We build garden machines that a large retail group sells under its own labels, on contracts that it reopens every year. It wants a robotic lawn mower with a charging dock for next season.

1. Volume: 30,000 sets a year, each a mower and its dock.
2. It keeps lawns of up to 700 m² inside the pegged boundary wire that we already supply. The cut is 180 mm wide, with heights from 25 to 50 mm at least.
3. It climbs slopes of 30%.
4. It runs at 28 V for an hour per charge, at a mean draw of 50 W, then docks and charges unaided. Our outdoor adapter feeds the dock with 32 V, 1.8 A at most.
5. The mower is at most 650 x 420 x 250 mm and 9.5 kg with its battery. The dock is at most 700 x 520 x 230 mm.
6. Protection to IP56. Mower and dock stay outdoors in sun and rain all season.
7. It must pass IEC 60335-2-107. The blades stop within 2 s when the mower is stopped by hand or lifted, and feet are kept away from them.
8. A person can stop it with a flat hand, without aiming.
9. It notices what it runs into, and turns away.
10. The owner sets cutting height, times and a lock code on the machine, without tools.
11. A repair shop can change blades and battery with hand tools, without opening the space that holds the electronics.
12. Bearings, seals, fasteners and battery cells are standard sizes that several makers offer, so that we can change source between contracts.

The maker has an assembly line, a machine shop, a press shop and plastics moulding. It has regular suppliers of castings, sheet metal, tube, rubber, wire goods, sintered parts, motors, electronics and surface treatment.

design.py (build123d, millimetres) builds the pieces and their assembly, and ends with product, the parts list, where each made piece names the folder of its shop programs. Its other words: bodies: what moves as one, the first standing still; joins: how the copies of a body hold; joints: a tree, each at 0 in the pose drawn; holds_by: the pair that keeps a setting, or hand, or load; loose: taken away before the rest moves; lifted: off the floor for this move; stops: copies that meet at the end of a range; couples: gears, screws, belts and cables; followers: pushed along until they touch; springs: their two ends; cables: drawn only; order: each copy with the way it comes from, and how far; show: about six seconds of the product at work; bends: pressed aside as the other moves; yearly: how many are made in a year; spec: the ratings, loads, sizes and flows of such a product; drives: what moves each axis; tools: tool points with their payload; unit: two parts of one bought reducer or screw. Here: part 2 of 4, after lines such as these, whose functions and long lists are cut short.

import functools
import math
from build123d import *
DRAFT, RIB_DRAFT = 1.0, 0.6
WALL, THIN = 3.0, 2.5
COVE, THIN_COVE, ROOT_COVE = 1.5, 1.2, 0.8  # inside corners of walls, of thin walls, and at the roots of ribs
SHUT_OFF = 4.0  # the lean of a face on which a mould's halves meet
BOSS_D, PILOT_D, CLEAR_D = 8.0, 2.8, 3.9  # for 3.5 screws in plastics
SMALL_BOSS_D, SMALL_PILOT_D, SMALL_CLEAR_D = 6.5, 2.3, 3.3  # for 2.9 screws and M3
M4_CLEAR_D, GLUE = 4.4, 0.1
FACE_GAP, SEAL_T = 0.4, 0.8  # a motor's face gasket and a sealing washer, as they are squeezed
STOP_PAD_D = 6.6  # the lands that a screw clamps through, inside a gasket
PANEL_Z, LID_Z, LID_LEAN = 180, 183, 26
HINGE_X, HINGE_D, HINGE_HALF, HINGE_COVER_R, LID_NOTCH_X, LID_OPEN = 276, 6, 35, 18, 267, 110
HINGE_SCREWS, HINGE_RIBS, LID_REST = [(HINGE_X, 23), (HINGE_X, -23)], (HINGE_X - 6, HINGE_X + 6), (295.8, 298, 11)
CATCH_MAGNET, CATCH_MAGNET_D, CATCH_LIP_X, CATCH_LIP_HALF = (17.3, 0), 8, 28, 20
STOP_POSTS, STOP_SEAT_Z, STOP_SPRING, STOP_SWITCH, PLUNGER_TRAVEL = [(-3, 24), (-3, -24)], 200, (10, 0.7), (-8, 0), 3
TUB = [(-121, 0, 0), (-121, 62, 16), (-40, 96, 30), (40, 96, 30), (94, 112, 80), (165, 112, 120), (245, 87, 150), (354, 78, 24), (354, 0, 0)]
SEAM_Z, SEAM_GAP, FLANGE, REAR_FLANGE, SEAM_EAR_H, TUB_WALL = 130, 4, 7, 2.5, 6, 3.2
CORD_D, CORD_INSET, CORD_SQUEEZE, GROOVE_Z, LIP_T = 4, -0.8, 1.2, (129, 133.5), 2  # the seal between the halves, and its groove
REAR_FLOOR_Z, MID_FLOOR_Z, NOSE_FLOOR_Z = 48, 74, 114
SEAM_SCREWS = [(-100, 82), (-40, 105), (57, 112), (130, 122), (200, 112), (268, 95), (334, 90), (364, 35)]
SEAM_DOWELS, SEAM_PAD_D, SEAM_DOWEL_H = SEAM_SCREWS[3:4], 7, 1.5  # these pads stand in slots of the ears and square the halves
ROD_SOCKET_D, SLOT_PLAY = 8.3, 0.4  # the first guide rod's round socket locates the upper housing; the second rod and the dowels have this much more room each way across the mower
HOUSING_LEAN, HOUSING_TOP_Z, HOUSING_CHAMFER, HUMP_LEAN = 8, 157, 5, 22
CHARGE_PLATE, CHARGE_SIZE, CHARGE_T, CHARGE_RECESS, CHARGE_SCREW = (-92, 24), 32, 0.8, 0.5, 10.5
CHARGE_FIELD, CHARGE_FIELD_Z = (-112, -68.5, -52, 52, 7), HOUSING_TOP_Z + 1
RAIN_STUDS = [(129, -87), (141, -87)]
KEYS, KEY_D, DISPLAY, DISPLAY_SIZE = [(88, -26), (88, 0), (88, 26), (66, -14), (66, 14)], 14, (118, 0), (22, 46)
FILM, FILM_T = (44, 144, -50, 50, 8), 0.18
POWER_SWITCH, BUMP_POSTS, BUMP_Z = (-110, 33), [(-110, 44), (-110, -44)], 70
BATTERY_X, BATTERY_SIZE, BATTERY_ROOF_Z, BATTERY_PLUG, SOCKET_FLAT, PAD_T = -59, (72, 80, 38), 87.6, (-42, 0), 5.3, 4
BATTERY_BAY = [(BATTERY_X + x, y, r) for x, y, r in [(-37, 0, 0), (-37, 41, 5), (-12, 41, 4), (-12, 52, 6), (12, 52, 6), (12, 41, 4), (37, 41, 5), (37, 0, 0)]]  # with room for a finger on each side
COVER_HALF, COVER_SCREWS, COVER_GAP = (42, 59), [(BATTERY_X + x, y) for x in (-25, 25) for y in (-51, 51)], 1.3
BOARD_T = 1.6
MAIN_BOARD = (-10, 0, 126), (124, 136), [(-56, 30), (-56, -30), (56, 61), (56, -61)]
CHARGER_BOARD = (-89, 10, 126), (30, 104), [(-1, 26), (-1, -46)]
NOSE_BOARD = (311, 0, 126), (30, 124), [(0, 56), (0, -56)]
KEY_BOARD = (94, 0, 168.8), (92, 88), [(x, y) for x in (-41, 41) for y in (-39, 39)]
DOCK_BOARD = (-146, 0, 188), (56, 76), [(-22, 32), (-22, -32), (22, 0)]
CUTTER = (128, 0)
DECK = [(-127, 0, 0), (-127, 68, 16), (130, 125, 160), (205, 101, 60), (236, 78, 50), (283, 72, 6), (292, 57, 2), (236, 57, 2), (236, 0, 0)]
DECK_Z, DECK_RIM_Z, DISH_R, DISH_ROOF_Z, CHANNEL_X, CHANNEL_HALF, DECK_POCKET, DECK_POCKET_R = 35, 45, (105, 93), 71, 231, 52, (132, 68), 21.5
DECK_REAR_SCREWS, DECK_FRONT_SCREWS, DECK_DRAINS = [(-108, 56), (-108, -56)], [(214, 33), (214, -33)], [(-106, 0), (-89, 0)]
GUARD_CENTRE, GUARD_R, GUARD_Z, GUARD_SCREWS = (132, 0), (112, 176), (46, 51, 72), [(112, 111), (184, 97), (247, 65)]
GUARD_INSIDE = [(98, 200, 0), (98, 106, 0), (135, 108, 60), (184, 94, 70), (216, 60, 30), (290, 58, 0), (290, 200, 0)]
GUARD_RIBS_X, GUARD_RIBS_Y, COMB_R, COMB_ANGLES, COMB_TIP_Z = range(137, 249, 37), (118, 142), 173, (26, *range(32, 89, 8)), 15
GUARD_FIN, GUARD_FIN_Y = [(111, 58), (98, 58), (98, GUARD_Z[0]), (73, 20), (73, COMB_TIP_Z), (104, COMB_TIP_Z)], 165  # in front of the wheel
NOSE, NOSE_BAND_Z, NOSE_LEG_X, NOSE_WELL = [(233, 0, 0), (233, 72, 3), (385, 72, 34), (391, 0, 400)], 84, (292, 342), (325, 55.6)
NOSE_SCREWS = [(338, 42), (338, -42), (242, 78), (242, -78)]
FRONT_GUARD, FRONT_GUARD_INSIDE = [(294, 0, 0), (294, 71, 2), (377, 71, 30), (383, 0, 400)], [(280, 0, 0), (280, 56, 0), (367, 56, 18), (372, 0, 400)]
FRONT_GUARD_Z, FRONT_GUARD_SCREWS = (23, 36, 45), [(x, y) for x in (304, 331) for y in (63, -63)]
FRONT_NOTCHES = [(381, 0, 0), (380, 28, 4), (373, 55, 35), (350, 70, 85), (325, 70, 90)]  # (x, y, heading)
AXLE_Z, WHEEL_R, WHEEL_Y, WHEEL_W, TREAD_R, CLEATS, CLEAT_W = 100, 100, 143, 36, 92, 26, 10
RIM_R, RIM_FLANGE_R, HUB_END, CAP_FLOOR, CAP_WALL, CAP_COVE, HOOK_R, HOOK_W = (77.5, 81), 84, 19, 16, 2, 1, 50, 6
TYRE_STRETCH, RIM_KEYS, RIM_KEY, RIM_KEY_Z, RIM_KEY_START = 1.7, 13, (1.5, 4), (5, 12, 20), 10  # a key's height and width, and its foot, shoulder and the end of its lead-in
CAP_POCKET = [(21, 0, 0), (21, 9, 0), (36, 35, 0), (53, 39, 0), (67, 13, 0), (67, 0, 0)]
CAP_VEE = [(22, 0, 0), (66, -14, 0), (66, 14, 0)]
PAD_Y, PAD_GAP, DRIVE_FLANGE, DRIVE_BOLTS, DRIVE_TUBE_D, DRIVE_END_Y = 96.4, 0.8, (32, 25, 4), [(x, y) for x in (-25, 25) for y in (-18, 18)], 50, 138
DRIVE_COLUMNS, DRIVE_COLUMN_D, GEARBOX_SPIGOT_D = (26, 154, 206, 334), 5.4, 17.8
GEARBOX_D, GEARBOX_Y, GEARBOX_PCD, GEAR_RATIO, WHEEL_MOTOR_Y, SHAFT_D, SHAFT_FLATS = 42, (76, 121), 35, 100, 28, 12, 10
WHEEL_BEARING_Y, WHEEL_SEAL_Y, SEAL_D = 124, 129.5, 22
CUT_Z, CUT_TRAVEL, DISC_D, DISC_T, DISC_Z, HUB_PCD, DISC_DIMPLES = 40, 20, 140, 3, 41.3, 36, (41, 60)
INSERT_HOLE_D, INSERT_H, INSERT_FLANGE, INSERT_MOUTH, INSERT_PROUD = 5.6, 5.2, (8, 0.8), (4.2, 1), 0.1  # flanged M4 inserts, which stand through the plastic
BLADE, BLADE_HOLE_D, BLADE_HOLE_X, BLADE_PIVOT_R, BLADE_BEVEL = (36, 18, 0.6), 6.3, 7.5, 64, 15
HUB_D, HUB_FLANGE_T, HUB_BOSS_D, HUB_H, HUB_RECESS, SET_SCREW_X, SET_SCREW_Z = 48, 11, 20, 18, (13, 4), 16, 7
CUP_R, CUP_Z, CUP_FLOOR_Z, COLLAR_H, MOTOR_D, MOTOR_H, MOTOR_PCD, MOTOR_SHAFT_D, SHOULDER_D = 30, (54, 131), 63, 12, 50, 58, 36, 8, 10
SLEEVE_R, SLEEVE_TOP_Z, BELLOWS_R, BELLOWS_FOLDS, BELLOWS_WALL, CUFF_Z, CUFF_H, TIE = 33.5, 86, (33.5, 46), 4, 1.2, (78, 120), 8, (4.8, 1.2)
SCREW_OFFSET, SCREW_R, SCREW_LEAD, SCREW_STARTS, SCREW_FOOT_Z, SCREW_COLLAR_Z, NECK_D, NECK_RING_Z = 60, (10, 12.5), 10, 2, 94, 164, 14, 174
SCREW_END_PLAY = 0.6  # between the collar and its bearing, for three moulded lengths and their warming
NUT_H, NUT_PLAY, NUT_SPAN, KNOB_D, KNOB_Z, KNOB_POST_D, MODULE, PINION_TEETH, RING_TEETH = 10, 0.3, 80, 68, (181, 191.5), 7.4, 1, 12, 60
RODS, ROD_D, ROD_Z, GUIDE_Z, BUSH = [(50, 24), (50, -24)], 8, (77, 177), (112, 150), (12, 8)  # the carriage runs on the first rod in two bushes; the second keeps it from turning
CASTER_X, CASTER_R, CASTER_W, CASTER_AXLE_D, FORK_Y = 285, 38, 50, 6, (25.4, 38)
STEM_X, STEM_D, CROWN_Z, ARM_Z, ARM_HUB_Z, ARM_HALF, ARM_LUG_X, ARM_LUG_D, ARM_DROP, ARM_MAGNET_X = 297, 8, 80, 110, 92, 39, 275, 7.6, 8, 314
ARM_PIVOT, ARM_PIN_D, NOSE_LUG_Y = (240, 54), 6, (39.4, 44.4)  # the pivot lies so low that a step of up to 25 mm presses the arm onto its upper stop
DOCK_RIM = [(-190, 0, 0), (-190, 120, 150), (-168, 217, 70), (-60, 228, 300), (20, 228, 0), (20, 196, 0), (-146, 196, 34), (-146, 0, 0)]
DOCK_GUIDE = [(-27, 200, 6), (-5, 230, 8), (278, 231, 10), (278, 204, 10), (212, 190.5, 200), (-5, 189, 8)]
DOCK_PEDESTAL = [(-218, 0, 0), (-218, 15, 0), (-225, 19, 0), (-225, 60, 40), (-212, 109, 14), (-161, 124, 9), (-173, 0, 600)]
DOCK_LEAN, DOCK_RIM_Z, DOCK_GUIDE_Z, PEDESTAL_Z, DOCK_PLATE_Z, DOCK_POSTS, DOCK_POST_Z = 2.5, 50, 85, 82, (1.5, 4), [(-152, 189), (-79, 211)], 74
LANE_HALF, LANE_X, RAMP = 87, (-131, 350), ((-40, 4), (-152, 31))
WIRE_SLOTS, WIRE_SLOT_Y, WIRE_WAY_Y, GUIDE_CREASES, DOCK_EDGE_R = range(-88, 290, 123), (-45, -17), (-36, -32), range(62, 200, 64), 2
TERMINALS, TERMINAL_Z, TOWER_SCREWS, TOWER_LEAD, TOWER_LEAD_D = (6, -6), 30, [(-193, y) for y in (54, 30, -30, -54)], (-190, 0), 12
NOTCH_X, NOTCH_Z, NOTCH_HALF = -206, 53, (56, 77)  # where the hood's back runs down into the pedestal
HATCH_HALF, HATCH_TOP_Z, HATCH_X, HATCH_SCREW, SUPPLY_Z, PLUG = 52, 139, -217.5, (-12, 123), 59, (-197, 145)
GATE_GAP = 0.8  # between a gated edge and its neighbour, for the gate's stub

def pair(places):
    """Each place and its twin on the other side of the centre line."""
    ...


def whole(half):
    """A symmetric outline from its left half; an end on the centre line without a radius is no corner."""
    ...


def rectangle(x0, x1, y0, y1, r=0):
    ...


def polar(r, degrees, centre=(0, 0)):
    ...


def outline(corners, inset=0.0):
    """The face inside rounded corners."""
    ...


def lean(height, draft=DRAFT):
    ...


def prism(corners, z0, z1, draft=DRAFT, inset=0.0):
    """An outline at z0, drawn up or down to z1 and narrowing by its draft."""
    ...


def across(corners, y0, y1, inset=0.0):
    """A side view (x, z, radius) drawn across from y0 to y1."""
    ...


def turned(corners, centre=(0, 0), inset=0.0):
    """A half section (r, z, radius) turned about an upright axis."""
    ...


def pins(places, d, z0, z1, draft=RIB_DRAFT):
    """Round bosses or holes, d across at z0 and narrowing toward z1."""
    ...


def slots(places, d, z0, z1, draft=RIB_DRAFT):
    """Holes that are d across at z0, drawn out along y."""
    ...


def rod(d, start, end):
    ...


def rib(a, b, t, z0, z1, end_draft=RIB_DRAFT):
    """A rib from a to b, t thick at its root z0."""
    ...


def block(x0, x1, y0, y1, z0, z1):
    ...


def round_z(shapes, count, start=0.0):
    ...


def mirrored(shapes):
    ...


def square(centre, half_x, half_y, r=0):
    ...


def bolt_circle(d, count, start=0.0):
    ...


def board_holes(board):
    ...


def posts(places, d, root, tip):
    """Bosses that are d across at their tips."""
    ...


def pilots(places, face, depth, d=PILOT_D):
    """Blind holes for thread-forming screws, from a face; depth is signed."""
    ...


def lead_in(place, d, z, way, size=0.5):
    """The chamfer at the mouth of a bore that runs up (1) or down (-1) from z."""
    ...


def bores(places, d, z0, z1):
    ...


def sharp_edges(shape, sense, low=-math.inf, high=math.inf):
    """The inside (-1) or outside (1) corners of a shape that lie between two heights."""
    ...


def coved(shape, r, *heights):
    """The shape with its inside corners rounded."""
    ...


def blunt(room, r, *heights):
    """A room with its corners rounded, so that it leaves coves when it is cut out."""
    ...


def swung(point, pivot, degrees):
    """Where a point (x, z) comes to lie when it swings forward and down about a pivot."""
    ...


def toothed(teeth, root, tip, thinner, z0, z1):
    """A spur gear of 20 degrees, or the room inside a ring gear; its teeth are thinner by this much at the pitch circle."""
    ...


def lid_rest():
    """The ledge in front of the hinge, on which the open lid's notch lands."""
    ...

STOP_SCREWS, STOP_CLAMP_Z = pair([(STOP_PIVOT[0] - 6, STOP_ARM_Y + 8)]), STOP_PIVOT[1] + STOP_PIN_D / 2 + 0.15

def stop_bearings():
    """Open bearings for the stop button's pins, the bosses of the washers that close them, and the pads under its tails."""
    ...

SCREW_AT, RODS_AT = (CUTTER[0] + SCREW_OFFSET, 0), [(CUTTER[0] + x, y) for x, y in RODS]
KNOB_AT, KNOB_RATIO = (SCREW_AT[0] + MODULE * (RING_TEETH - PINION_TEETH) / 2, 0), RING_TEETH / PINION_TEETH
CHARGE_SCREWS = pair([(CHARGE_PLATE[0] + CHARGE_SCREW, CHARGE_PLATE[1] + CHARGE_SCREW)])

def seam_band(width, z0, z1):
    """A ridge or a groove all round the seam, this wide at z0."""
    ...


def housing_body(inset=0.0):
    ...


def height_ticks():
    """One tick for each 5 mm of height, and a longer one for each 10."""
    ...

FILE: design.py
def make_upper_housing():
    rim, ceiling, board_top, rod_sockets = SEAM_Z + SEAM_GAP, PANEL_Z - WALL, KEY_BOARD[0][2] + BOARD_T, GUIDE_Z[1] + CUT_TRAVEL
    pad_ends = [(place, SEAM_Z - SEAM_DOWEL_H * (place in pair(SEAM_DOWELS))) for place in pair(SEAM_SCREWS)]
    with BuildPart() as housing:
        add(housing_body())
        add(prism(whole(TUB), rim, rim + WALL, inset=-FLANGE) & prism(rectangle(TUB[0][0] - REAR_FLANGE, 400, -150, 150), rim, rim + WALL))
        fillet(sharp_edges(housing.part, -1, rim, HOUSING_TOP_Z), COVE)
        fillet(sharp_edges(housing.part, -1, PANEL_Z, PANEL_Z), THIN_COVE)
        add([*pins(pair(SEAM_SCREWS), BOSS_D + 0.6, rim, SEAM_Z + 15, DRAFT), *(pins([place], SEAM_PAD_D, rim, end, DRAFT)[0] for place, end in pad_ends)])
        with BuildPart(mode=Mode.SUBTRACT):
            add(blunt(housing_body(WALL), COVE, rim + 1))
            add(coved(block(HINGE_X - 10, HINGE_X + 10, -75, 75, ceiling, PANEL_Z + 1).fuse(*(rib((x, -70), (x, 70), 2, PANEL_Z, ceiling - 14) for x in HINGE_RIBS)), ROOT_COVE), mode=Mode.SUBTRACT)
        add([lid_rest(), *stop_bearings(), prism(rectangle(*CHARGE_FIELD), HOUSING_TOP_Z, CHARGE_FIELD_Z, 45), seam_band(LIP_T, rim, GROOVE_Z[0] + CORD_D - CORD_SQUEEZE)])
        fillet([edge for edge in sharp_edges(housing.part, -1, rim, rim) if edge.length > 80], ROOT_COVE)  # the tongue's root; it runs on round its bends
        # Bearing of the height screw, sockets of the guide rods, posts of the knob, the keypad board and the stop springs, pocket of the catch magnet
        add([*posts([SCREW_AT], NECK_D + 6, ceiling, SCREW_COLLAR_Z + WALL + SCREW_END_PLAY), *posts(RODS_AT, ROD_D + 6, ceiling, rod_sockets), *posts([KNOB_AT], KNOB_POST_D, PANEL_Z, KNOB_Z[1] + 0.2),
             *posts(board_holes(KEY_BOARD), SMALL_BOSS_D, ceiling, board_top), *posts(STOP_POSTS, 12, PANEL_Z, STOP_SEAT_Z), *posts(STOP_POSTS, 8, STOP_SEAT_Z, STOP_SEAT_Z + 3),
             *posts([CATCH_MAGNET], CATCH_MAGNET_D + 4, ceiling, ceiling - 2)])
        add([*(pilots([place], end, SEAM_Z + 12 - end)[0] for place, end in pad_ends), *pilots(board_holes(KEY_BOARD), board_top, 8.4, SMALL_PILOT_D), *bores([CATCH_MAGNET], CATCH_MAGNET_D + GLUE, ceiling - 2, ceiling + 1),
             *pilots([KNOB_AT], KNOB_Z[1] + 0.2, -12), *pilots(STOP_SCREWS, STOP_CLAMP_Z, -9.3), *pins(RODS_AT[:1], ROD_SOCKET_D, rod_sockets, ROD_Z[1] + 0.5), lead_in(RODS_AT[0], ROD_SOCKET_D, rod_sockets, 1, 1),
             *slots(RODS_AT[1:], ROD_SOCKET_D, rod_sockets, ROD_Z[1] + 0.5), *slots(RODS_AT[1:], ROD_SOCKET_D + 2, rod_sockets, rod_sockets + 1.2, 45),
             *pins([SCREW_AT], NECK_D + 0.5, SCREW_COLLAR_Z + WALL, PANEL_Z), *pins(STOP_POSTS, 7.6, ceiling, STOP_SEAT_Z - THIN), *pins(STOP_POSTS, 3.6, STOP_SEAT_Z - THIN, STOP_SEAT_Z + 1),
             *bores([STOP_SWITCH], 7.2, ceiling, PANEL_Z), *bores(KEYS, KEY_D, ceiling, PANEL_Z), *bores(HINGE_SCREWS + RAIN_STUDS, SMALL_CLEAR_D, ceiling, PANEL_Z),
             prism(square(DISPLAY, DISPLAY_SIZE[0] / 2, DISPLAY_SIZE[1] / 2, 1), ceiling, PANEL_Z, 0), *bores(CHARGE_SCREWS, SMALL_CLEAR_D, HOUSING_TOP_Z - WALL, CHARGE_FIELD_Z),
             *(prism(square(p, CHARGE_SIZE / 2 + 0.15, CHARGE_SIZE / 2 + 0.15, 3), CHARGE_FIELD_Z, CHARGE_FIELD_Z - CHARGE_RECESS, 0) for p in pair([CHARGE_PLATE]))], mode=Mode.SUBTRACT)
        add(mirrored([block(HINGE_X - 3, HINGE_X + 3, HINGE_HALF - 6, HINGE_HALF + 7, PANEL_Z - 0.2, PANEL_Z)]), mode=Mode.SUBTRACT)  # play for the hinge pins
        add(height_ticks(), mode=Mode.SUBTRACT)
    return housing.part


def make_battery_cover():
    top = REAR_FLOOR_Z - COVER_GAP
    with BuildPart() as cover:
        add(prism(square((BATTERY_X, 0), *COVER_HALF, 12), top, top - WALL))
        add([rib((BATTERY_X - 34, y), (BATTERY_X + 34, y), 2, top - WALL, top - WALL - 3) for y in (-36, -12, 12, 36)])
        add(pins(COVER_SCREWS, STOP_PAD_D, top, REAR_FLOOR_Z))
        add(bores(COVER_SCREWS, CLEAR_D, top - WALL, REAR_FLOOR_Z), mode=Mode.SUBTRACT)
    return cover.part


# Flat pieces: thickness, outline, cut-outs and round holes (x, y, diameter)
FLATS = {
    "cover_gasket": (2, square((BATTERY_X, 0), COVER_HALF[0], COVER_HALF[1], 12), [whole(BATTERY_BAY)], [(x, y, STOP_PAD_D + 0.4) for x, y in COVER_SCREWS]),
    "drive_gasket": (1, square((0, 0), DRIVE_FLANGE[0], DRIVE_FLANGE[1] + 1.7, 5), [], [(0, 0, GEARBOX_D + 5.2), *((x, y, STOP_PAD_D + 0.8) for x, y in DRIVE_BOLTS)]),
    "gearbox_gasket": (0.5, GEARBOX_D - 1, [], [(0, 0, 18), *((x, y, SMALL_CLEAR_D) for x, y in bolt_circle(GEARBOX_PCD, 4, 45))]),
    "motor_gasket": (0.5, MOTOR_D, [], [(0, 0, 18.2), *((x, y, M4_CLEAR_D) for x, y in bolt_circle(MOTOR_PCD, 4, 45))]),
    "battery_pad": (PAD_T, square((BATTERY_X - 14, 0), 14, 34, 3), [], []),
    "keypad_film": (FILM_T, rectangle(*FILM), [square(DISPLAY, DISPLAY_SIZE[0] / 2 - 2, DISPLAY_SIZE[1] / 2 - 2, 1)], []),
    "charging_plate": (CHARGE_T, square((0, 0), CHARGE_SIZE / 2, CHARGE_SIZE / 2, 3), [], [(CHARGE_SCREW, CHARGE_SCREW, SMALL_CLEAR_D)])}


def flat_piece(name):
    thickness, edge, cutouts, holes = FLATS[name]
    with BuildPart() as piece:
        with BuildSketch():
            if isinstance(edge, list):
                add(outline(edge))
            else:
                Circle(edge / 2)
            for corners in cutouts:
                add(outline(corners), mode=Mode.SUBTRACT)
            for x, y, d in holes:
                with Locations((x, y)):
                    Circle(d / 2, mode=Mode.SUBTRACT)
        extrude(amount=thickness)
    return piece.part


def make_cover_gasket():
    return flat_piece("cover_gasket")


def make_drive_gasket():
    return flat_piece("drive_gasket")


def make_gearbox_gasket():
    return flat_piece("gearbox_gasket")


def make_motor_gasket():
    return flat_piece("motor_gasket")


def make_battery_pad():
    return flat_piece("battery_pad")


def make_keypad_film():
    return flat_piece("keypad_film")


def make_charging_plate():
    return flat_piece("charging_plate")


def bare_board(board):
    _, size, holes = board
    with BuildPart() as pcb:
        with BuildSketch():
            Rectangle(*size)
            with Locations(*holes):
                Circle(1.6, mode=Mode.SUBTRACT)
        extrude(amount=BOARD_T)
    return pcb.part


def make_main_board():
    return bare_board(MAIN_BOARD)


def make_charger_board():
    return bare_board(CHARGER_BOARD)


def make_nose_board():
    return bare_board(NOSE_BOARD)


def make_keypad_board():
    return bare_board(KEY_BOARD)


def make_dock_board():
    return bare_board(DOCK_BOARD)


# ---- Deck and guards

def dish(grow=0.0):
    """The recess that the disc runs in, with its channel to the caster."""
    (mouth, top), roof = DISH_R, DISH_ROOF_Z + grow
    return turned([(0, DECK_Z), (mouth + grow * 1.06, DECK_Z), (top + grow * 0.7, roof, 4 + grow), (0, roof)], CUTTER).fuse(
        prism(rectangle(CUTTER[0], CHANNEL_X, -CHANNEL_HALF, CHANNEL_HALF, 4), DECK_Z, roof, 5, -grow))


def make_deck():
    top, (x, y) = DECK_Z + WALL, POWER_SWITCH
    with BuildPart() as deck:
        add(prism(whole(DECK), DECK_Z, DECK_RIM_Z))
        add([prism(whole(DECK), DECK_RIM_Z, top, inset=THIN), across([(0, DECK_RIM_Z + 1), (20, top), (320, top), (320, DECK_RIM_Z + 1)], -140, 140)], mode=Mode.SUBTRACT)
        add([dish(THIN), *posts(DECK_REAR_SCREWS, 12, top, REAR_FLOOR_Z)])
        fillet(sharp_edges(deck.part, -1, top), THIN_COVE)
        add(posts(DECK_FRONT_SCREWS, BOSS_D, DISH_ROOF_Z + 1, MID_FLOOR_Z))
        add([dish(), *pins([CUTTER], 2 * CUP_R + 3, DISH_ROOF_Z, MID_FLOOR_Z, DRAFT), *pins([DECK_POCKET], 2 * DECK_POCKET_R, DISH_ROOF_Z, MID_FLOOR_Z, DRAFT), prism(rectangle(-140, x + 9, y - 11, y + 11, 10), DECK_RIM_Z + 1, DECK_Z),
             *pins(DECK_REAR_SCREWS, 7.4, DECK_Z, REAR_FLOOR_Z - WALL), *bores(DECK_REAR_SCREWS, CLEAR_D, REAR_FLOOR_Z - WALL, REAR_FLOOR_Z),
             *bores(DECK_FRONT_SCREWS, CLEAR_D, DISH_ROOF_Z, MID_FLOOR_Z), *bores(pair(GUARD_SCREWS) + DECK_DRAINS, CLEAR_D, DECK_Z, top)], mode=Mode.SUBTRACT)
    return deck.part


def guard_body(inset=0.0, bottom=GUARD_Z[0]):
    (flat, edge), (rim, brim, top) = GUARD_R, GUARD_Z
    cone = turned([(50, 5), (edge + lean(rim - 5), 5), (edge - lean(brim - rim), brim), (flat, top), (50, top)], GUARD_CENTRE, inset)
    return (cone & prism(GUARD_INSIDE, bottom, top + 1, inset=inset - lean(rim - bottom))).solid()


def make_left_guard():
    rim, _, top = GUARD_Z
    fin = (across(GUARD_FIN, 100, 200) & rib((60, GUARD_FIN_Y), (120, GUARD_FIN_Y), 3.2, top - 8, COMB_TIP_Z - 1)).solid()
    with BuildPart() as guard:
        add(guard_body())
        add(guard_body(THIN), mode=Mode.SUBTRACT)
        with BuildPart():
            add([*(rib((x, 50), (x, 190), 2, top, rim) for x in GUARD_RIBS_X), *(rib((90, y), (300, y), 2, top, rim) for y in GUARD_RIBS_Y)])
            add(guard_body(1), mode=Mode.INTERSECT)
        with BuildPart():
            add([fin, *(rib((x - 20, y), (x, y), 3.4, top - 8, COMB_TIP_Z, 7) for x, y in (polar(COMB_R, a, GUARD_CENTRE) for a in COMB_ANGLES))])
            add([*posts(GUARD_SCREWS, BOSS_D - 0.6, top, DECK_Z + WALL), *(rib((x, y + 2), (x, y + 7.8), 2.6, top, DECK_Z + WALL) for x, y in GUARD_SCREWS)])
            add(guard_body(1, COMB_TIP_Z - 5), mode=Mode.INTERSECT)
        add(fin.split(Plane.XY.offset(rim), Keep.BOTTOM))
        add([*pilots(GUARD_SCREWS[:2], DECK_Z + WALL, 30), *pilots(GUARD_SCREWS[2:], DECK_Z + WALL, 24)], mode=Mode.SUBTRACT)
    return guard.part


def make_right_guard():
    with BuildPart() as guard:
        add(make_left_guard())
        mirror(about=Plane.XZ, mode=Mode.REPLACE)
    return guard.part


def nose_slots():
    """Open slots for the lugs that end the caster arm's drop."""
    r, (x, z) = ARM_LUG_D / 2, swung((ARM_LUG_X, ARM_Z), ARM_PIVOT, ARM_DROP)
    rear, front, flare = ARM_LUG_X - r - 1, x + r + 1, lean(NOSE_FLOOR_Z - z + r, SHUT_OFF + 1)
    return mirrored([across([(rear - flare, NOSE_FLOOR_Z), (rear, z - r), (front, z - r), (front + flare, NOSE_FLOOR_Z)], NOSE_WELL[1] - 3.2, NOSE_WELL[1] + 3.2)])


def nose_lugs():
    """The lugs that carry the caster arm's pin, each tied to its side wall by two gussets."""
    (x, z), (inner, outer), top = ARM_PIVOT, NOSE_LUG_Y, NOSE_FLOOR_Z
    lug = prism(rectangle(x - 6.5, x + 7.5, inner, outer), top, z - 8, RIB_DRAFT)
    slope = Plane.YZ * prism([(inner + 1, top), (NOSE_WELL[1] + 1, top), (NOSE_WELL[1] + 1, NOSE_BAND_Z + 1), (inner + 3, z + 6), (inner + 1, z + 6)], x - 10, x + 10, 0)
    return mirrored([lug, *((rib((u, inner), (u, 60), 2.8, top, z) & slope).solid() for u in (x - 4.5, x + 5.5))])


def arm_pin_hole(y0, y1):
    return rod(ARM_PIN_D + 0.2, (ARM_PIVOT[0], y0, ARM_PIVOT[1]), (ARM_PIVOT[0], y1, ARM_PIVOT[1]))


def make_nose():
    top, foot, (rear, front), (well, half) = NOSE_FLOOR_Z, FRONT_GUARD_Z[2], NOSE_LEG_X, NOSE_WELL
    side = [(220, NOSE_BAND_Z), (rear - 1, NOSE_BAND_Z), (rear + 1, foot), (front - 1, foot, 6), (front + 1, NOSE_BAND_Z), (400, NOSE_BAND_Z), (400, top + 9), (220, top + 9)]
    with BuildPart() as nose:
        add(prism(whole(NOSE), top, foot - 1) & across(side, -80, 80))
        add(mirrored([prism(rectangle(NOSE[1][0] + 1, NOSE[1][0] + 17, 70, 84, 4), top, top - THIN)]))  # ears
        add([prism(rectangle(220, well, -half, half), foot - 1, top + 1), prism(rectangle(300, front + 6, -half, half), foot - 1, top - THIN),
             prism(whole(NOSE), NOSE_BAND_Z - 1, top - THIN, inset=WALL) & prism(rectangle(front + 1.5, 420, -90, 90), NOSE_BAND_Z - 1, top)], mode=Mode.SUBTRACT)
        fillet([edge for edge in sharp_edges(nose.part, -1, top - THIN, top - THIN) if edge.center().X > rear], THIN_COVE)
        with BuildPart(mode=Mode.SUBTRACT):
            add(mirrored([blunt(prism(rectangle(NOSE[1][0] + WALL, front - 1.5, half + 1.7, 69.3), top + 3, foot, inset=-lean(3)) & across(side, -80, 80, THIN), THIN_COVE)]))
            add([*posts(FRONT_GUARD_SCREWS, BOSS_D - 0.8, foot, foot + 13), *(rib((x, y - 9), (x, y + 9), 2.4, foot, foot + 11) for x, y in FRONT_GUARD_SCREWS)], mode=Mode.SUBTRACT)
        add(nose_lugs())
        upright_corners = [edge for edge in sharp_edges(nose.part, -1) if edge.length > top - NOSE_BAND_Z - 5]
        fillet([edge for edge in upright_corners if abs(edge.center().Y) > half - 2 or abs(edge.center().X - ARM_PIVOT[0]) < 5], ROOT_COVE)
        add([*nose_slots(), arm_pin_hole(-50, 50), *pilots(FRONT_GUARD_SCREWS, foot, 13.5), *bores(NOSE_SCREWS, CLEAR_D, top - THIN, top)], mode=Mode.SUBTRACT)
    return nose.part


def make_front_guard():
    tip, root, top = FRONT_GUARD_Z
    notch = across([(-10, tip - 1), (10, tip - 1), (6, root, 2), (-6, root, 2)], -7, 7)
    with BuildPart() as guard:
        add(prism(whole(FRONT_GUARD), top, tip, 2))
        add([prism(whole(FRONT_GUARD_INSIDE), tip, top, inset=-lean(top - tip)), prism(whole(FRONT_GUARD), tip, root + 2, inset=WALL + 0.5)], mode=Mode.SUBTRACT)
        with BuildPart(mode=Mode.SUBTRACT) as channel:  # the channel under the ring, and its ribs
            add(prism(whole(FRONT_GUARD), tip, top - THIN, inset=WALL + 0.5))
            add(prism(whole(FRONT_GUARD_INSIDE), top, tip, inset=-THIN), mode=Mode.SUBTRACT)
            fillet(sharp_edges(channel.part, 1, top - THIN), THIN_COVE)
            add([rib((360, y), (390, y), 2, top, root + 1) for y in (-30, 0, 30)], mode=Mode.SUBTRACT)
        middle, *sides = (notch.moved(Location((x, y, 0), (0, 0, heading - 90))) for x, y, heading in FRONT_NOTCHES)
        add([middle, *mirrored(sides)], mode=Mode.SUBTRACT)
        add([across([(280, tip - 1), (312, tip - 1), (305, root), (280, root)], -80, 80), *bores(FRONT_GUARD_SCREWS, CLEAR_D, top - THIN, top)], mode=Mode.SUBTRACT)
    return guard.part


# ---- Drives and wheels: each piece lies about z, which points outboard

def make_drive_housing():
    half_x, half_y, flange = DRIVE_FLANGE
    face, seat, end = (y - PAD_Y - PAD_GAP for y in (GEARBOX_Y[1] + FACE_GAP, WHEEL_BEARING_Y, DRIVE_END_Y))
    with BuildPart() as housing:
        add(prism(square((0, 0), half_x, half_y + 1.7, 5), 0, flange))
        add([*pins([(0, 0)], DRIVE_TUBE_D, flange, end), *pins([(0, 0)], GEARBOX_D + 5, 0, -3.5), *pins(DRIVE_BOLTS, STOP_PAD_D + 0.4, 0, -PAD_GAP)])
        fillet(sharp_edges(housing.part, -1, flange), COVE)
        add(posts([polar(DRIVE_TUBE_D / 2, a) for a in DRIVE_COLUMNS], DRIVE_COLUMN_D - 0.8, flange, end + 1))
        add([blunt(*pins([(0, 0)], GEARBOX_D + 0.9, -3.5, face), ROOT_COVE, face), blunt(*pins([(0, 0)], DRIVE_TUBE_D - 6, end, seat), THIN_COVE, seat, seat)], mode=Mode.SUBTRACT)
        add(posts([(0, 0)], SEAL_D + 5, seat, seat + 10.5))
        fillet(sharp_edges(housing.part, -1, seat, seat), ROOT_COVE)
        add([*bores([(0, 0)], 20.95, seat, end), *pins([(0, 0)], SEAL_D - 0.25, seat + 10.5, seat + 5.5), *bores([(0, 0)], GEARBOX_SPIGOT_D + 0.1, face, seat), *bores(bolt_circle(GEARBOX_PCD, 4, 45), SMALL_CLEAR_D, face, seat), *bores(DRIVE_BOLTS, M4_CLEAR_D, -PAD_GAP, flange)], mode=Mode.SUBTRACT)
        add([lead_in((0, 0), SEAL_D - 0.25, seat + 10.5, -1), lead_in((0, 0), 20.95, seat + 5.5, -1, 0.3), lead_in((0, 0), GEARBOX_SPIGOT_D + 0.1, face, 1, 0.3)], mode=Mode.SUBTRACT)
    return housing.part


def shaft_end(z0, z1, play=0.0):
    """The gearmotor's shaft where it has its two flats."""
    return (bores([(0, 0)], SHAFT_D + play, z0, z1)[0] & block(-SHAFT_D, SHAFT_D, -(SHAFT_FLATS + play) / 2, (SHAFT_FLATS + play) / 2, z0, z1)).solid()

def rim_keys(play=0.0):
    """They sit in closed pockets of the tyre, which they drive and hook."""
    (high, wide), (foot, shoulder, end) = RIM_KEY, RIM_KEY_Z
    root, top = RIM_R[1] - 3, RIM_R[1] + high + play
    ramp = across([(root - 1, 0), (top, 0), (top, shoulder), (root, end), (root - 1, end)], -wide, wide)
    return round_z([prism(rectangle(root, top, -wide / 2 - play, wide / 2 + play), foot - play, end + 1) & ramp], RIM_KEYS, RIM_KEY_START)


def key_windows():
    """The openings in the rim's flange through which the mould reaches the keys' feet."""
    (high, wide), foot = RIM_KEY, RIM_KEY_Z[0]
    window = prism(rectangle(RIM_R[1] - 0.2, RIM_R[1] + high, -wide / 2, wide / 2), -WALL, foot, SHUT_OFF, -lean(foot + WALL, SHUT_OFF))
    return round_z([window], RIM_KEYS, RIM_KEY_START)


def make_rim():
    inside, outside = RIM_R
    taper = lean(WHEEL_W, RIB_DRAFT)
    with BuildPart() as rim:
        add(turned([(0, -WALL), (RIM_FLANGE_R, -WALL), (RIM_FLANGE_R - 0.1, 0), (outside, 0), (outside - taper, WHEEL_W), (inside, WHEEL_W), (inside - taper, 0), (0, 0)]))
        add([*posts([(0, 0)], SHAFT_D + 6.5, 0, HUB_END + WALL), *round_z([rib((8, 0), (inside + 1.5, 0), THIN, 0, CAP_FLOOR)], 6, 30)])
        fillet([edge for edge in sharp_edges(rim.part, -1) if (edge @ 0.5).Z < CAP_FLOOR - 1 and (edge @ 0.5).length < outside - 1], COVE)
        add(rim_keys())
        add(key_windows(), mode=Mode.SUBTRACT)
        add(prism(square((0, 0), SHAFT_D / 2 + 0.25, SHAFT_FLATS / 2 + 0.25, 1), -WALL, HUB_END, RIB_DRAFT) & pins([(0, 0)], SHAFT_D + 0.5, -WALL, HUB_END)[0], mode=Mode.SUBTRACT)
        add([*bores([(0, 0)], 5.4, HUB_END, HUB_END + WALL), *round_z([block(HOOK_R - 4, HOOK_R + 0.2, -HOOK_W / 2 - 0.3, HOOK_W / 2 + 0.3, -WALL, 0)], 3, 60), lead_in((0, 0), SHAFT_D + 0.5, -WALL, 1)], mode=Mode.SUBTRACT)
    return rim.part


CLEAT = [(TREAD_R - 1, -5), (WHEEL_R, -2), (WHEEL_R, 2), (TREAD_R - 1, 5)]  # seen along the axle
CLEAT_ROW = [(TREAD_R - 2, WHEEL_W), (TREAD_R, WHEEL_W), (WHEEL_R, WHEEL_W - 1.5), (WHEEL_R, WHEEL_W - CLEAT_W + 3), (TREAD_R - 2, WHEEL_W - CLEAT_W - 1)]  # half section (r, z) of the outer row
CLEAT_STARTS = (90, 90 + 180 / CLEATS)


def make_tyre():
    """The bore is drawn free, 2% under the rim, and the tread as it is when fitted."""
    mouth, bore, taper = RIM_R[1], RIM_R[1] - TYRE_STRETCH, lean(WHEEL_W, RIB_DRAFT)
    outer = prism(CLEAT, 0, WHEEL_W, 0) & turned(CLEAT_ROW).rotate(Axis.Z, 180)
    with BuildPart() as tyre:
        add(turned([(mouth, 0), (TREAD_R, 0), (TREAD_R, WHEEL_W), (mouth - taper, WHEEL_W), (bore - taper, WHEEL_W - 3), (bore, 3)]))
        add(rim_keys(0.1), mode=Mode.SUBTRACT)
        add([*round_z([outer], CLEATS, CLEAT_STARTS[0]), *round_z([outer.mirror(Plane.XY.offset(WHEEL_W / 2))], CLEATS, CLEAT_STARTS[1])])
    return tyre.part


def hook_taper(top):
    """The width of a hook, from a height down; it is HOOK_W where it enters the rim."""
    return prism(square((HOOK_R, 0), 15, HOOK_W / 2 + lean(top, SHUT_OFF)), top, -10, SHUT_OFF)


def hook_windows():
    """The openings in the hub cap through which the mould reaches the barbs; they taper with the hooks."""
    top, barb = CAP_FLOOR + CAP_WALL + 6, -WALL - 0.3
    side = [(HOOK_R - 0.3, top), (HOOK_R - 0.3 + lean(top - barb, RIB_DRAFT), barb), (HOOK_R + 11 - lean(top - barb, SHUT_OFF), barb), (HOOK_R + 11, top)]
    return round_z([across(side, -HOOK_W, HOOK_W) & hook_taper(top)], 3, 60)


def make_hub_cap():
    r, face, floor, slope = RIM_R[0] - 0.3, WHEEL_W - 0.5, CAP_FLOOR + CAP_WALL, 12
    spoke = face - 5
    hook = [(HOOK_R - 2.2, CAP_FLOOR + 1), (HOOK_R + 0.7, CAP_FLOOR + 1), (HOOK_R + 0.7, -WALL - 0.9), (HOOK_R - 0.5, -WALL - 3.5), (HOOK_R - 1.7, -WALL - 3.5)]
    with BuildPart() as cap:
        add([*bores([(0, 0)], 2 * r, spoke - CAP_WALL, spoke), *round_z([prism(whole(CAP_POCKET), spoke - 1, CAP_FLOOR, slope, -CAP_WALL + 0.2)], 3), *round_z([prism(CAP_VEE, spoke - 1, CAP_FLOOR, slope, -CAP_WALL + 0.2)], 3, 60)])
        fillet(sharp_edges(cap.part, -1), ROOT_COVE)
        add(pins([(0, 0)], 2 * (69.5 + lean(CAP_WALL, slope)), spoke, 0, slope), mode=Mode.INTERSECT)
        add(turned([(0, spoke - CAP_WALL), (69.5, spoke - CAP_WALL), (72, face - CAP_WALL, CAP_COVE), (r - CAP_WALL - 0.1, face - CAP_WALL, CAP_COVE), (r - CAP_WALL, spoke - 2), (r - 0.15, spoke - 2), (r, face), (70.5, face), (68, spoke, CAP_COVE), (0, spoke)]))
        add(prism([polar(19, a) for a in range(30, 360, 60)], spoke, spoke + 3, 30))
        add(prism([polar(16, a) for a in range(30, 360, 60)], spoke - CAP_WALL, spoke + 1, 30), mode=Mode.SUBTRACT)
        pocket, vee = (blunt(prism(corners, spoke + 2, floor, slope, -0.4), CAP_COVE, floor, floor) for corners in (whole(CAP_POCKET), CAP_VEE))
        add([*round_z([pocket], 3), *round_z([vee], 3, 60)], mode=Mode.SUBTRACT)
        add(prism(rectangle(RIM_R[0] - GATE_GAP - lean(face), r + 5, -15, 15), 0, face + 1), mode=Mode.SUBTRACT)  # a flat for the gate
        add(round_z([across(hook, -HOOK_W, HOOK_W) & hook_taper(CAP_FLOOR + 1)], 3, 60))
        add(hook_windows(), mode=Mode.SUBTRACT)
    return cap.part


# ---- Cutter and its height: each piece lies about its own upright axis

NUT_Z, NUT_BORE_R, THREAD_TIP = CUP_Z[1] - NUT_H / 2, SCREW_R[1] + NUT_PLAY, 1.0


def helical(section, span):
    """A section (r, z) swept along the height screw's helix, span degrees to either side of +x."""
    path = Edge.make_helix(SCREW_LEAD, SCREW_LEAD * 2 * span / 360, SCREW_R[1])
    return Solid.sweep(Plane.XZ * outline(section), Wire([path]), is_frenet=True).moved(Location((0, 0, -SCREW_LEAD * span / 360), (0, 0, -span)))


def thread(root, tip, span, heights):
    """Stretches of 60 degree thread, one for each start at each height."""
    base = THREAD_TIP / 2 + lean(tip - root, 30)
    stretch = helical([(root, -base), (tip, -THREAD_TIP / 2), (tip, THREAD_TIP / 2), (root, base)], span)
    return round_z([stretch.moved(Location((0, 0, z))) for z in heights], SCREW_STARTS)


PINION_TOP_Z = KNOB_Z[1] - THIN - SCREW_END_PLAY - 0.2


def screw_core():
    """It is blind, so that no water passes the friction ring."""
    return pins([(0, 0)], 15.2, SCREW_FOOT_Z, SCREW_COLLAR_Z)[0].fuse(*pins([(0, 0)], 7, SCREW_COLLAR_Z, KNOB_Z[0] - 1.5))


def make_height_screw():
    """A hollow drum with a two-start thread, flats where the mould parts, and a pinion on top."""
    (root, crest), neck, collar, pitch = SCREW_R, NECK_D / 2, SCREW_COLLAR_Z, SCREW_LEAD / SCREW_STARTS
    flats, slope, turns = [(0, 9.7), (-20, 9.1), (-20, -9.1), (0, -9.7), (20, -9.1), (20, 9.1)], lean(crest + 2 - neck, 1.5), round(CUT_TRAVEL / pitch) + 2
    with BuildPart() as screw:
        add(bores([(0, 0)], 2 * root, SCREW_FOOT_Z, collar + 1))
        add(thread(root - 0.4, crest, 76, [NUT_Z + (k + 0.5) * pitch for k in range(-turns, turns)]))
        add(prism(flats, SCREW_FOOT_Z, collar + 1, 0), mode=Mode.INTERSECT)
        add(turned([(0, collar - slope), (8, collar - slope), (crest + 2, collar), (crest + 2, collar + WALL - slope), (neck, collar + WALL), (neck, NECK_RING_Z - 1.4), (5.5, NECK_RING_Z - 1.4), (5.5, NECK_RING_Z + 1.4), (neck, NECK_RING_Z + 1.4), (neck, KNOB_Z[0]), (0, KNOB_Z[0])]))
        add(toothed(PINION_TEETH, MODULE * (PINION_TEETH / 2 - 1.25), neck - 0.05, 0.1, KNOB_Z[0], PINION_TOP_Z))
        add([screw_core(), *pins([(0, 0)], 5, PINION_TOP_Z, KNOB_Z[0] + 0.5)], mode=Mode.SUBTRACT)
    return screw.part


def make_knob():
    """A dial with a ring gear inside, and two wings, of which the longer points to the ticks."""
    (rim, top), r, pitch = KNOB_Z, KNOB_D / 2, MODULE * RING_TEETH / 2
    with BuildPart() as knob:
        add(turned([(0, rim), (r, rim), (r - lean(top - rim), top, 1.5), (0, top)]))
        add(toothed(RING_TEETH, pitch - 0.6 * MODULE, pitch + 1.25 * MODULE, -0.1, rim, top - THIN), mode=Mode.SUBTRACT)
        add([*posts([(0, 0)], KNOB_POST_D + 5, top - THIN, PANEL_Z), rib((7, 0), (r - 2, 0), WALL, top, top + 8, 15), rib((8 - r, 0), (-7, 0), WALL, top, top + 8, 15)])
        add(pins([(0, 0)], KNOB_POST_D + 0.5, PANEL_Z, top), mode=Mode.SUBTRACT)
    return knob.part


def cup_hollows():
    """What the mould forms from above: the room for the motor, and the upper bush's seat."""
    floor = CUP_FLOOR_Z + WALL
    return [blunt(*pins([(0, 0)], 2 * (CUP_R - THIN), CUP_Z[1] + COLLAR_H, floor, DRAFT), THIN_COVE, floor, floor), *bores(RODS[:1], BUSH[0] - 0.05, GUIDE_Z[1] - BUSH[1], GUIDE_Z[1])]


def rod_ways():
    """The bore between the bushes, and the second rod's slot."""
    return [*pins(RODS[:1], ROD_D + 2.5, GUIDE_Z[0] + BUSH[1], GUIDE_Z[1] - BUSH[1]), prism(square(RODS[1], ROD_D / 2 + 0.25, ROD_D / 2 + 1.2, 1), CUP_Z[1] - WALL, CUP_Z[1] + COLLAR_H, RIB_DRAFT)]


def make_motor_cup():
    """The cutter motor's carriage: a cup that is open at the top for the lead, on a bracket with the nut and the guides."""
    (bottom, top), nut, floor = CUP_Z, (SCREW_OFFSET, 0), CUP_FLOOR_Z + WALL
    bracket = whole([(4, 0, 0), (4, 27, 0), (SCREW_OFFSET + 1, 38, 12), (SCREW_OFFSET + 21, 0, 17)])
    ends = [polar(reach, math.degrees(math.atan2(y, x))) for x, y in RODS[:1] for reach in (CUP_R - 2, math.hypot(x, y) - 6)]
    with BuildPart() as cup:
        add([*pins([(0, 0)], 2 * CUP_R, top, bottom, DRAFT), prism(bracket, top, top - WALL), *pins([nut], 2 * (NUT_BORE_R + THIN), top, top - NUT_H)])
        add(pins([(0, 0)], 2 * CUP_R, top, top + COLLAR_H)[0] & across([(-8, top), (50, top), (50, top + COLLAR_H), (10, top + COLLAR_H)], -50, 50))
        add([*(pins(RODS[:1], BUSH[0] + 5, top, end)[0] for end in GUIDE_Z), prism(square(RODS[1], ROD_D / 2 + 3, ROD_D / 2 + 4, 3), top, top + COLLAR_H)])
        fillet([edge for edge in sharp_edges(cup.part, -1, top - WALL, top) if edge.center().X > CUP_R + 1], ROOT_COVE)  # the bellows' cuff seats in the corner under the bracket
        add(coved(prism(square((0, 0), 40, 40), top, top - 1).fuse(*pins([(0, 0)], 2 * CUP_R, top, top + 2)), THIN_COVE) & prism(bracket, top, top + 2))
        add(mirrored([rib(*ends, THIN, top, top + COLLAR_H - 0.5)]))
        add([*cup_hollows(), *rod_ways(), blunt(*pins([(0, 0)], 2 * (CUP_R - THIN - 1.2), bottom, CUP_FLOOR_Z, DRAFT), THIN_COVE, CUP_FLOOR_Z), *bores(RODS[:1], BUSH[0] - 0.05, GUIDE_Z[0], GUIDE_Z[0] + BUSH[1]), *bores([nut], 2 * NUT_BORE_R, top - NUT_H, top),
             *bores([(0, 0)], 18.2, CUP_FLOOR_Z, floor), *bores(bolt_circle(MOTOR_PCD, 4, 45), M4_CLEAR_D, CUP_FLOOR_Z, floor), lead_in(RODS[0], BUSH[0], GUIDE_Z[0], 1, 0.3), lead_in(RODS[0], BUSH[0], GUIDE_Z[1], -1, 0.3)], mode=Mode.SUBTRACT)
        add([tooth.moved(Location((*nut, 0))) for tooth in thread(NUT_BORE_R + 0.4, SCREW_R[0] + NUT_PLAY, NUT_SPAN, [NUT_Z])])
    return cup.part


CUFF_R = SLEEVE_R + BELLOWS_WALL - 0.15, CUP_R + BELLOWS_WALL - 0.3  # outside; each cuff is stretched a little


def bellows_body(inset=0.0):
    """The outside of the bellows; with inset its inside, running on past both ends."""
    (valley, crest), low, high, past = BELLOWS_R, CUFF_Z[0] + CUFF_H + 1, CUFF_Z[1], 5 * inset
    folds = [(crest if k % 2 else valley, low + (high - low) * k / (2 * BELLOWS_FOLDS), BELLOWS_WALL + 0.3 if k % 2 else 0.3) for k in range(1, 2 * BELLOWS_FOLDS)]
    foot, head, middle = CUFF_Z[0] - past, high + CUFF_H + past, 20 - past
    return turned([(middle, foot), (CUFF_R[0], foot), (CUFF_R[0], low, 0.3), *folds, (CUFF_R[1], high, 0.3), (CUFF_R[1], head), (middle, head)], inset=inset)


def make_bellows():
    """Closes the housing round the motor cup at every height."""
    with BuildPart() as bellows:
        add(bellows_body())
        add(bellows_body(BELLOWS_WALL), mode=Mode.SUBTRACT)
    return bellows.part


def make_disc_hub():
    """An end screw in the recess draws it against the shaft's shoulder."""
    recess, depth = HUB_RECESS
    with BuildPart() as hub:
        with BuildSketch(Plane.XZ):
            Polygon((MOTOR_SHAFT_D / 2, depth), (recess / 2, depth), (recess / 2, 0), (HUB_D / 2 - 0.5, 0), (HUB_D / 2, 0.5), (HUB_D / 2, HUB_FLANGE_T),
                    (HUB_BOSS_D / 2, HUB_FLANGE_T), (HUB_BOSS_D / 2, HUB_H - 0.5), (HUB_BOSS_D / 2 - 0.5, HUB_H), (MOTOR_SHAFT_D / 2, HUB_H), align=None)
        revolve(axis=Axis.Z)
        add([*bores(bolt_circle(HUB_PCD, 3, 60), 4, 0, HUB_FLANGE_T), rod(4, (0, 0, SET_SCREW_Z), (HUB_D, 0, SET_SCREW_Z))], mode=Mode.SUBTRACT)  # tapped M4
        add(rod(4.2, (SET_SCREW_X, 0, SET_SCREW_Z), (HUB_D, 0, SET_SCREW_Z)), mode=Mode.SUBTRACT)
    return hub.part


BLADE_ANGLES = (180, 300, 60)


def make_disc():
    pivots, boss, seat = [polar(BLADE_PIVOT_R, a) for a in BLADE_ANGLES], INSERT_H - INSERT_PROUD, HUB_D / 2 + 0.1
    dimples = [polar(DISC_DIMPLES[k % 2], 30 + 60 * k) for k in range(6)]
    with BuildPart() as disc:
        add([*pins([(0, 0)], DISC_D, 0, DISC_T, DRAFT), *pins(pivots, INSERT_HOLE_D + 5.4, DISC_T, boss)])
        add([turned(rectangle(seat, seat + 2, DISC_T, DISC_T + 2)), *round_z([block(seat + 1, DISC_D / 2 - 8, -1, 1, DISC_T, DISC_T + 2)], 6, 30)])  # the ring centres it on the hub
        add(turned([(30, 0), (30, -1), (31, -1), (37, 0)]))
        with BuildSketch():
            RegularPolygon(29, 6)
            RegularPolygon(27, 6, mode=Mode.SUBTRACT)
        extrude(amount=-1)
        add([*bores(bolt_circle(HUB_PCD, 3, 60), M4_CLEAR_D, 0, DISC_T), *bores(pivots, INSERT_HOLE_D, 0, boss), *bores(dimples, 3, 0, 0.6)], mode=Mode.SUBTRACT)
    return disc.part


BLADE_OUTLINE = square((0, 0), BLADE[0] / 2, BLADE[1] / 2, 0.5)


def make_blade():
    length, width, t = BLADE
    bevel = t / math.tan(math.radians(BLADE_BEVEL))
    with BuildPart() as blade:
        with BuildSketch(Plane.YZ):
            Polygon((-width / 2, t), (-width / 2 + bevel, 0), (width / 2 - bevel, 0), (width / 2, t), align=None)
        extrude(amount=length / 2, both=True)
        add(prism(BLADE_OUTLINE, 0, t, 0), mode=Mode.INTERSECT)
        add(bores([(-BLADE_HOLE_X, 0), (BLADE_HOLE_X, 0)], BLADE_HOLE_D, 0, t), mode=Mode.SUBTRACT)
    return blade.part


# Half section of the blade screw (r, z): thread, neck, shoulder and head; z = 0 bears on the insert
BLADE_SCREW, BLADE_SCREW_SLOT = [(0, 5.8), (1.5, 5.8), (2, 5.3), (2, 0.7), (1.77, 0.7), (1.77, 0), (3, 0), (3, -1.3), (4.75, -1.3), (4.75, -2.6), (3.6, -3.5), (0, -3.5)], (1.2, 1.1)


def make_blade_screw():
    (width, depth), end = BLADE_SCREW_SLOT, BLADE_SCREW[-1][1]
    with BuildPart() as screw:
        add(turned(BLADE_SCREW))
        add(block(-6, 6, -width / 2, width / 2, end, end + depth), mode=Mode.SUBTRACT)
    return screw.part


# ---- Caster

LUG_ANGLES = (30, 90, 150)


def make_caster_half():
    r, half, bore = CASTER_R, CASTER_W / 2, CASTER_AXLE_D / 2 + 0.1
    with BuildPart() as shell:
        add(turned([(0, 0), (r, 0), (r - 2, half, 17), (0, half)]))
        add(turned([(bore + 3, -1), (r - WALL + 0.08, -1), (r - 2 - WALL + 0.25, half - WALL, 14), (bore + 3.3, half - WALL)]), mode=Mode.SUBTRACT)
        with BuildPart():
            add([rib((r - 8.2, 0), (r - 1.5, 0), 2.2, half - 2, 0).rotate(Axis.Z, a) for a in LUG_ANGLES])
            add(turned([(0, 0), (r - 1, 0), (r - 3, half - 1, 16), (0, half - 1)]), mode=Mode.INTERSECT)
        add([rib((r - 7.8, 0), (r - WALL - 0.2, 0), 1.6, 0, -2.5, 5).rotate(Axis.Z, a) for a in LUG_ANGLES])  # lugs that find the other half
        add(pins([(0, 0)], 2 * (bore + lean(half, RIB_DRAFT)), 0, half), mode=Mode.SUBTRACT)
    return shell.part


def make_caster_fork():
    trail, top, (inner, outer) = CASTER_X - STEM_X, CROWN_Z + 3.5, FORK_Y
    side = [(trail - 15, top + 5), (trail - 10.5, CASTER_R - 11, 10), (trail + 9, CASTER_R - 11, 10), (14, top + 5)]
    with BuildPart() as fork:
        add(across(side, -50, 50) & prism(square((0, 0), 50, outer + 0.5), top, 20, RIB_DRAFT))
        add(blunt(prism(square((0, 0), 50, inner - 0.5 + lean(top - 20, RIB_DRAFT)), 20, CROWN_Z, RIB_DRAFT), COVE, CROWN_Z), mode=Mode.SUBTRACT)
        add(mirrored([blunt(across(side, 0, 50, THIN) & prism(rectangle(-50, 50, inner + 2.5, outer - 2.5), top + 2, 20, RIB_DRAFT), THIN_COVE, 0, top + 2)]), mode=Mode.SUBTRACT)
        add([*posts([(0, 0)], STEM_D + 7, top, ARM_HUB_Z - 1), *posts([(0, 0)], STEM_D + 2.5, ARM_HUB_Z - 1, ARM_HUB_Z), rib((0, -inner), (0, inner), THIN, top, top + 5)])
        fillet(sharp_edges(fork.part, -1, top, top), ROOT_COVE)
        add([*bores([(0, 0)], STEM_D - 0.06, CROWN_Z, ARM_HUB_Z), rod(CASTER_AXLE_D + 0.1, (trail, -50, CASTER_R), (trail, 50, CASTER_R))], mode=Mode.SUBTRACT)
    return fork.part


def make_caster_arm():
    x, (rear, pin_z), web, skirt = STEM_X, ARM_PIVOT, ARM_Z - THIN, ARM_Z - 12
    plan = whole([(rear - 6, 0, 0), (rear - 6, ARM_HALF, 2), (ARM_LUG_X + 6, ARM_HALF, 10), (ARM_MAGNET_X + 7, 9, 8), (ARM_MAGNET_X + 7, 0, 0)])
    side = [(rear - 10, ARM_Z), (x + 40, ARM_Z), (x + 40, skirt), (rear + 25, skirt), (rear + 6, pin_z - 7, 4), (rear - 10, pin_z - 7)]
    crosses = [((rear, 15), (rear + 24, 38)), ((rear, 38), (rear + 24, 15)), ((rear - 4, 15), (x - 8, 15)), ((rear + 24, 15), (rear + 24, 38))]
    hub = posts([(x, 0)], 22, ARM_Z, ARM_HUB_Z)
    with BuildPart() as arm:
        add(prism(plan, ARM_Z, pin_z - 8, RIB_DRAFT) & across(side, -50, 50))  # its cheeks reach down to the pin
        with BuildPart(mode=Mode.SUBTRACT):
            add([blunt(prism(plan, pin_z - 8, web, RIB_DRAFT, WALL), THIN_COVE, web), prism(rectangle(rear - 15, rear + 10, -ARM_HALF, ARM_HALF), pin_z - 8, pin_z + 8, RIB_DRAFT, WALL)])
            add(coved(block(rear - 10, x + 40, -50, 50, web, ARM_Z + 1).fuse(*hub, *mirrored([rib(a, b, 2, ARM_Z, skirt) for a, b in crosses])), ROOT_COVE, web, web), mode=Mode.SUBTRACT)
        add([*hub, *posts([(ARM_MAGNET_X, 0)], 10, ARM_Z, NOSE_FLOOR_Z), *mirrored([rod(ARM_LUG_D, (ARM_LUG_X, ARM_HALF - 2, ARM_Z), (ARM_LUG_X, NOSE_WELL[1] + 2.5, ARM_Z))])])
        add(mirrored([rib((ARM_LUG_X, ARM_HALF + 0.5), (ARM_LUG_X, NOSE_WELL[1] + 0.5), 3.2, ARM_Z - 5, ARM_Z + 1)]), mode=Mode.SUBTRACT)
        add([*(seat for z in (ARM_HUB_Z, ARM_Z - 5) for seat in bores([(x, 0)], 15.95, z, z + 5)), *pins([(x, 0)], 14, ARM_HUB_Z + 5, ARM_Z - 5), *bores([(ARM_MAGNET_X, 0)], 6 + GLUE, NOSE_FLOOR_Z - 3.5, NOSE_FLOOR_Z)], mode=Mode.SUBTRACT)
        add([arm_pin_hole(-50, 50), lead_in((x, 0), 15.95, ARM_HUB_Z, 1, 0.3), lead_in((x, 0), 15.95, ARM_Z, -1, 0.3)], mode=Mode.SUBTRACT)
    return arm.part


# Headed pins, from under the head: diameter, head (across, high), length, and the clip's groove (across, from, to)
STEM_PIN = STEM_D, (12, 2.4), ARM_Z + 2.8 - CROWN_Z, (7, ARM_Z - CROWN_Z, ARM_Z - CROWN_Z + 0.95)
AXLE_PIN = CASTER_AXLE_D, (10, 2), 2 * FORK_Y[1] + 3.2, (5, 2 * FORK_Y[1] + 0.3, 2 * FORK_Y[1] + 1.05)
ARM_PIN_Y = round(NOSE_LUG_Y[1] - lean(NOSE_FLOOR_Z - ARM_PIVOT[1], RIB_DRAFT) + 0.2, 1)
ARM_PIN = ARM_PIN_D, (10, 2), 2 * ARM_PIN_Y + 3, (5, 2 * ARM_PIN_Y, 2 * ARM_PIN_Y + 0.75)


def headed_pin(d, head, length, groove):
    with BuildPart() as pin:
        add(turned([(0, -head[1]), (head[0] / 2, -head[1], 0.6), (head[0] / 2, 0), (d / 2, 0), (d / 2, length - 0.5), (d / 2 - 0.5, length), (0, length)]))
        add(turned(rectangle(groove[0] / 2, d, groove[1], groove[2])), mode=Mode.SUBTRACT)
    return pin.part


def make_caster_stem():
    return headed_pin(*STEM_PIN)


def make_caster_axle():
    return headed_pin(*AXLE_PIN)


def make_arm_pin():
    return headed_pin(*ARM_PIN)


# ---- Dock

def pedestal_notch(grow=0.0):
    (low, high), rise = NOTCH_HALF, PEDESTAL_Z - NOTCH_Z
    section = [(-low, NOTCH_Z), (low, NOTCH_Z), (2 * high - low, PEDESTAL_Z + rise), (low - 2 * high, PEDESTAL_Z + rise)]
    return (Plane.YZ * prism(section, -240, -190, 0, -grow) & prism(rectangle(-250, NOTCH_X, -120, 120), PEDESTAL_Z + 1, NOTCH_Z - 6, inset=-grow)).solid()


def dock_wall(corners, top, inset):
    """An outline drawn up from the ground, with a round top edge."""
    wall = prism(corners, 0, top - inset, DOCK_LEAN, inset)
    return wall.fillet(COVE if inset else DOCK_EDGE_R, wall.faces().sort_by(Axis.Z)[-1].edges())


def dock_ramp(inset=0.0):
    (toe_x, toe_z), (heel_x, heel_z) = RAMP
    ramp = across([(toe_x + 17 - 4.2 * inset, 0), (heel_x - inset * 2, 0), (heel_x - inset * 2, heel_z - inset * 0.55), (toe_x - 4.2 * inset, toe_z)], -199 - inset * 2, 199 + inset * 2)
    return (ramp & prism(whole([*DOCK_RIM[:5], (DOCK_RIM[4][0], 0, 0)]), 0, DOCK_RIM_Z, DOCK_LEAN, WALL + 2)).solid()


def dock_walls(inset=0.0):
    """Rim, guide walls, pedestal, corner posts and wheel ramps, or the room under them."""
    lane = prism(rectangle(LANE_X[0], 100, -LANE_HALF, LANE_HALF, 42), 40, -1, DOCK_LEAN, -inset - 1.5)
    hexagon = [[polar(11, a, p) for a in range(0, 360, 60)] for p in pair(DOCK_POSTS)]
    return [dock_wall(whole(DOCK_RIM), DOCK_RIM_Z, inset), *mirrored([dock_wall(DOCK_GUIDE, DOCK_GUIDE_Z, inset)]), dock_wall(whole(DOCK_PEDESTAL), PEDESTAL_Z, inset).cut(pedestal_notch(inset)),
            *(prism(h, DOCK_RIM_Z - 4, DOCK_POST_Z - inset, 1.5, inset) for h in hexagon), dock_ramp(inset).cut(lane)]


def pedestal_holes():
    return [*(rod(4.6, (-250, y, TERMINAL_Z), (-210, y, TERMINAL_Z)) for y in TERMINALS), rod(7, (-250, 0, SUPPLY_Z), (NOTCH_X + 5, 0, SUPPLY_Z))]
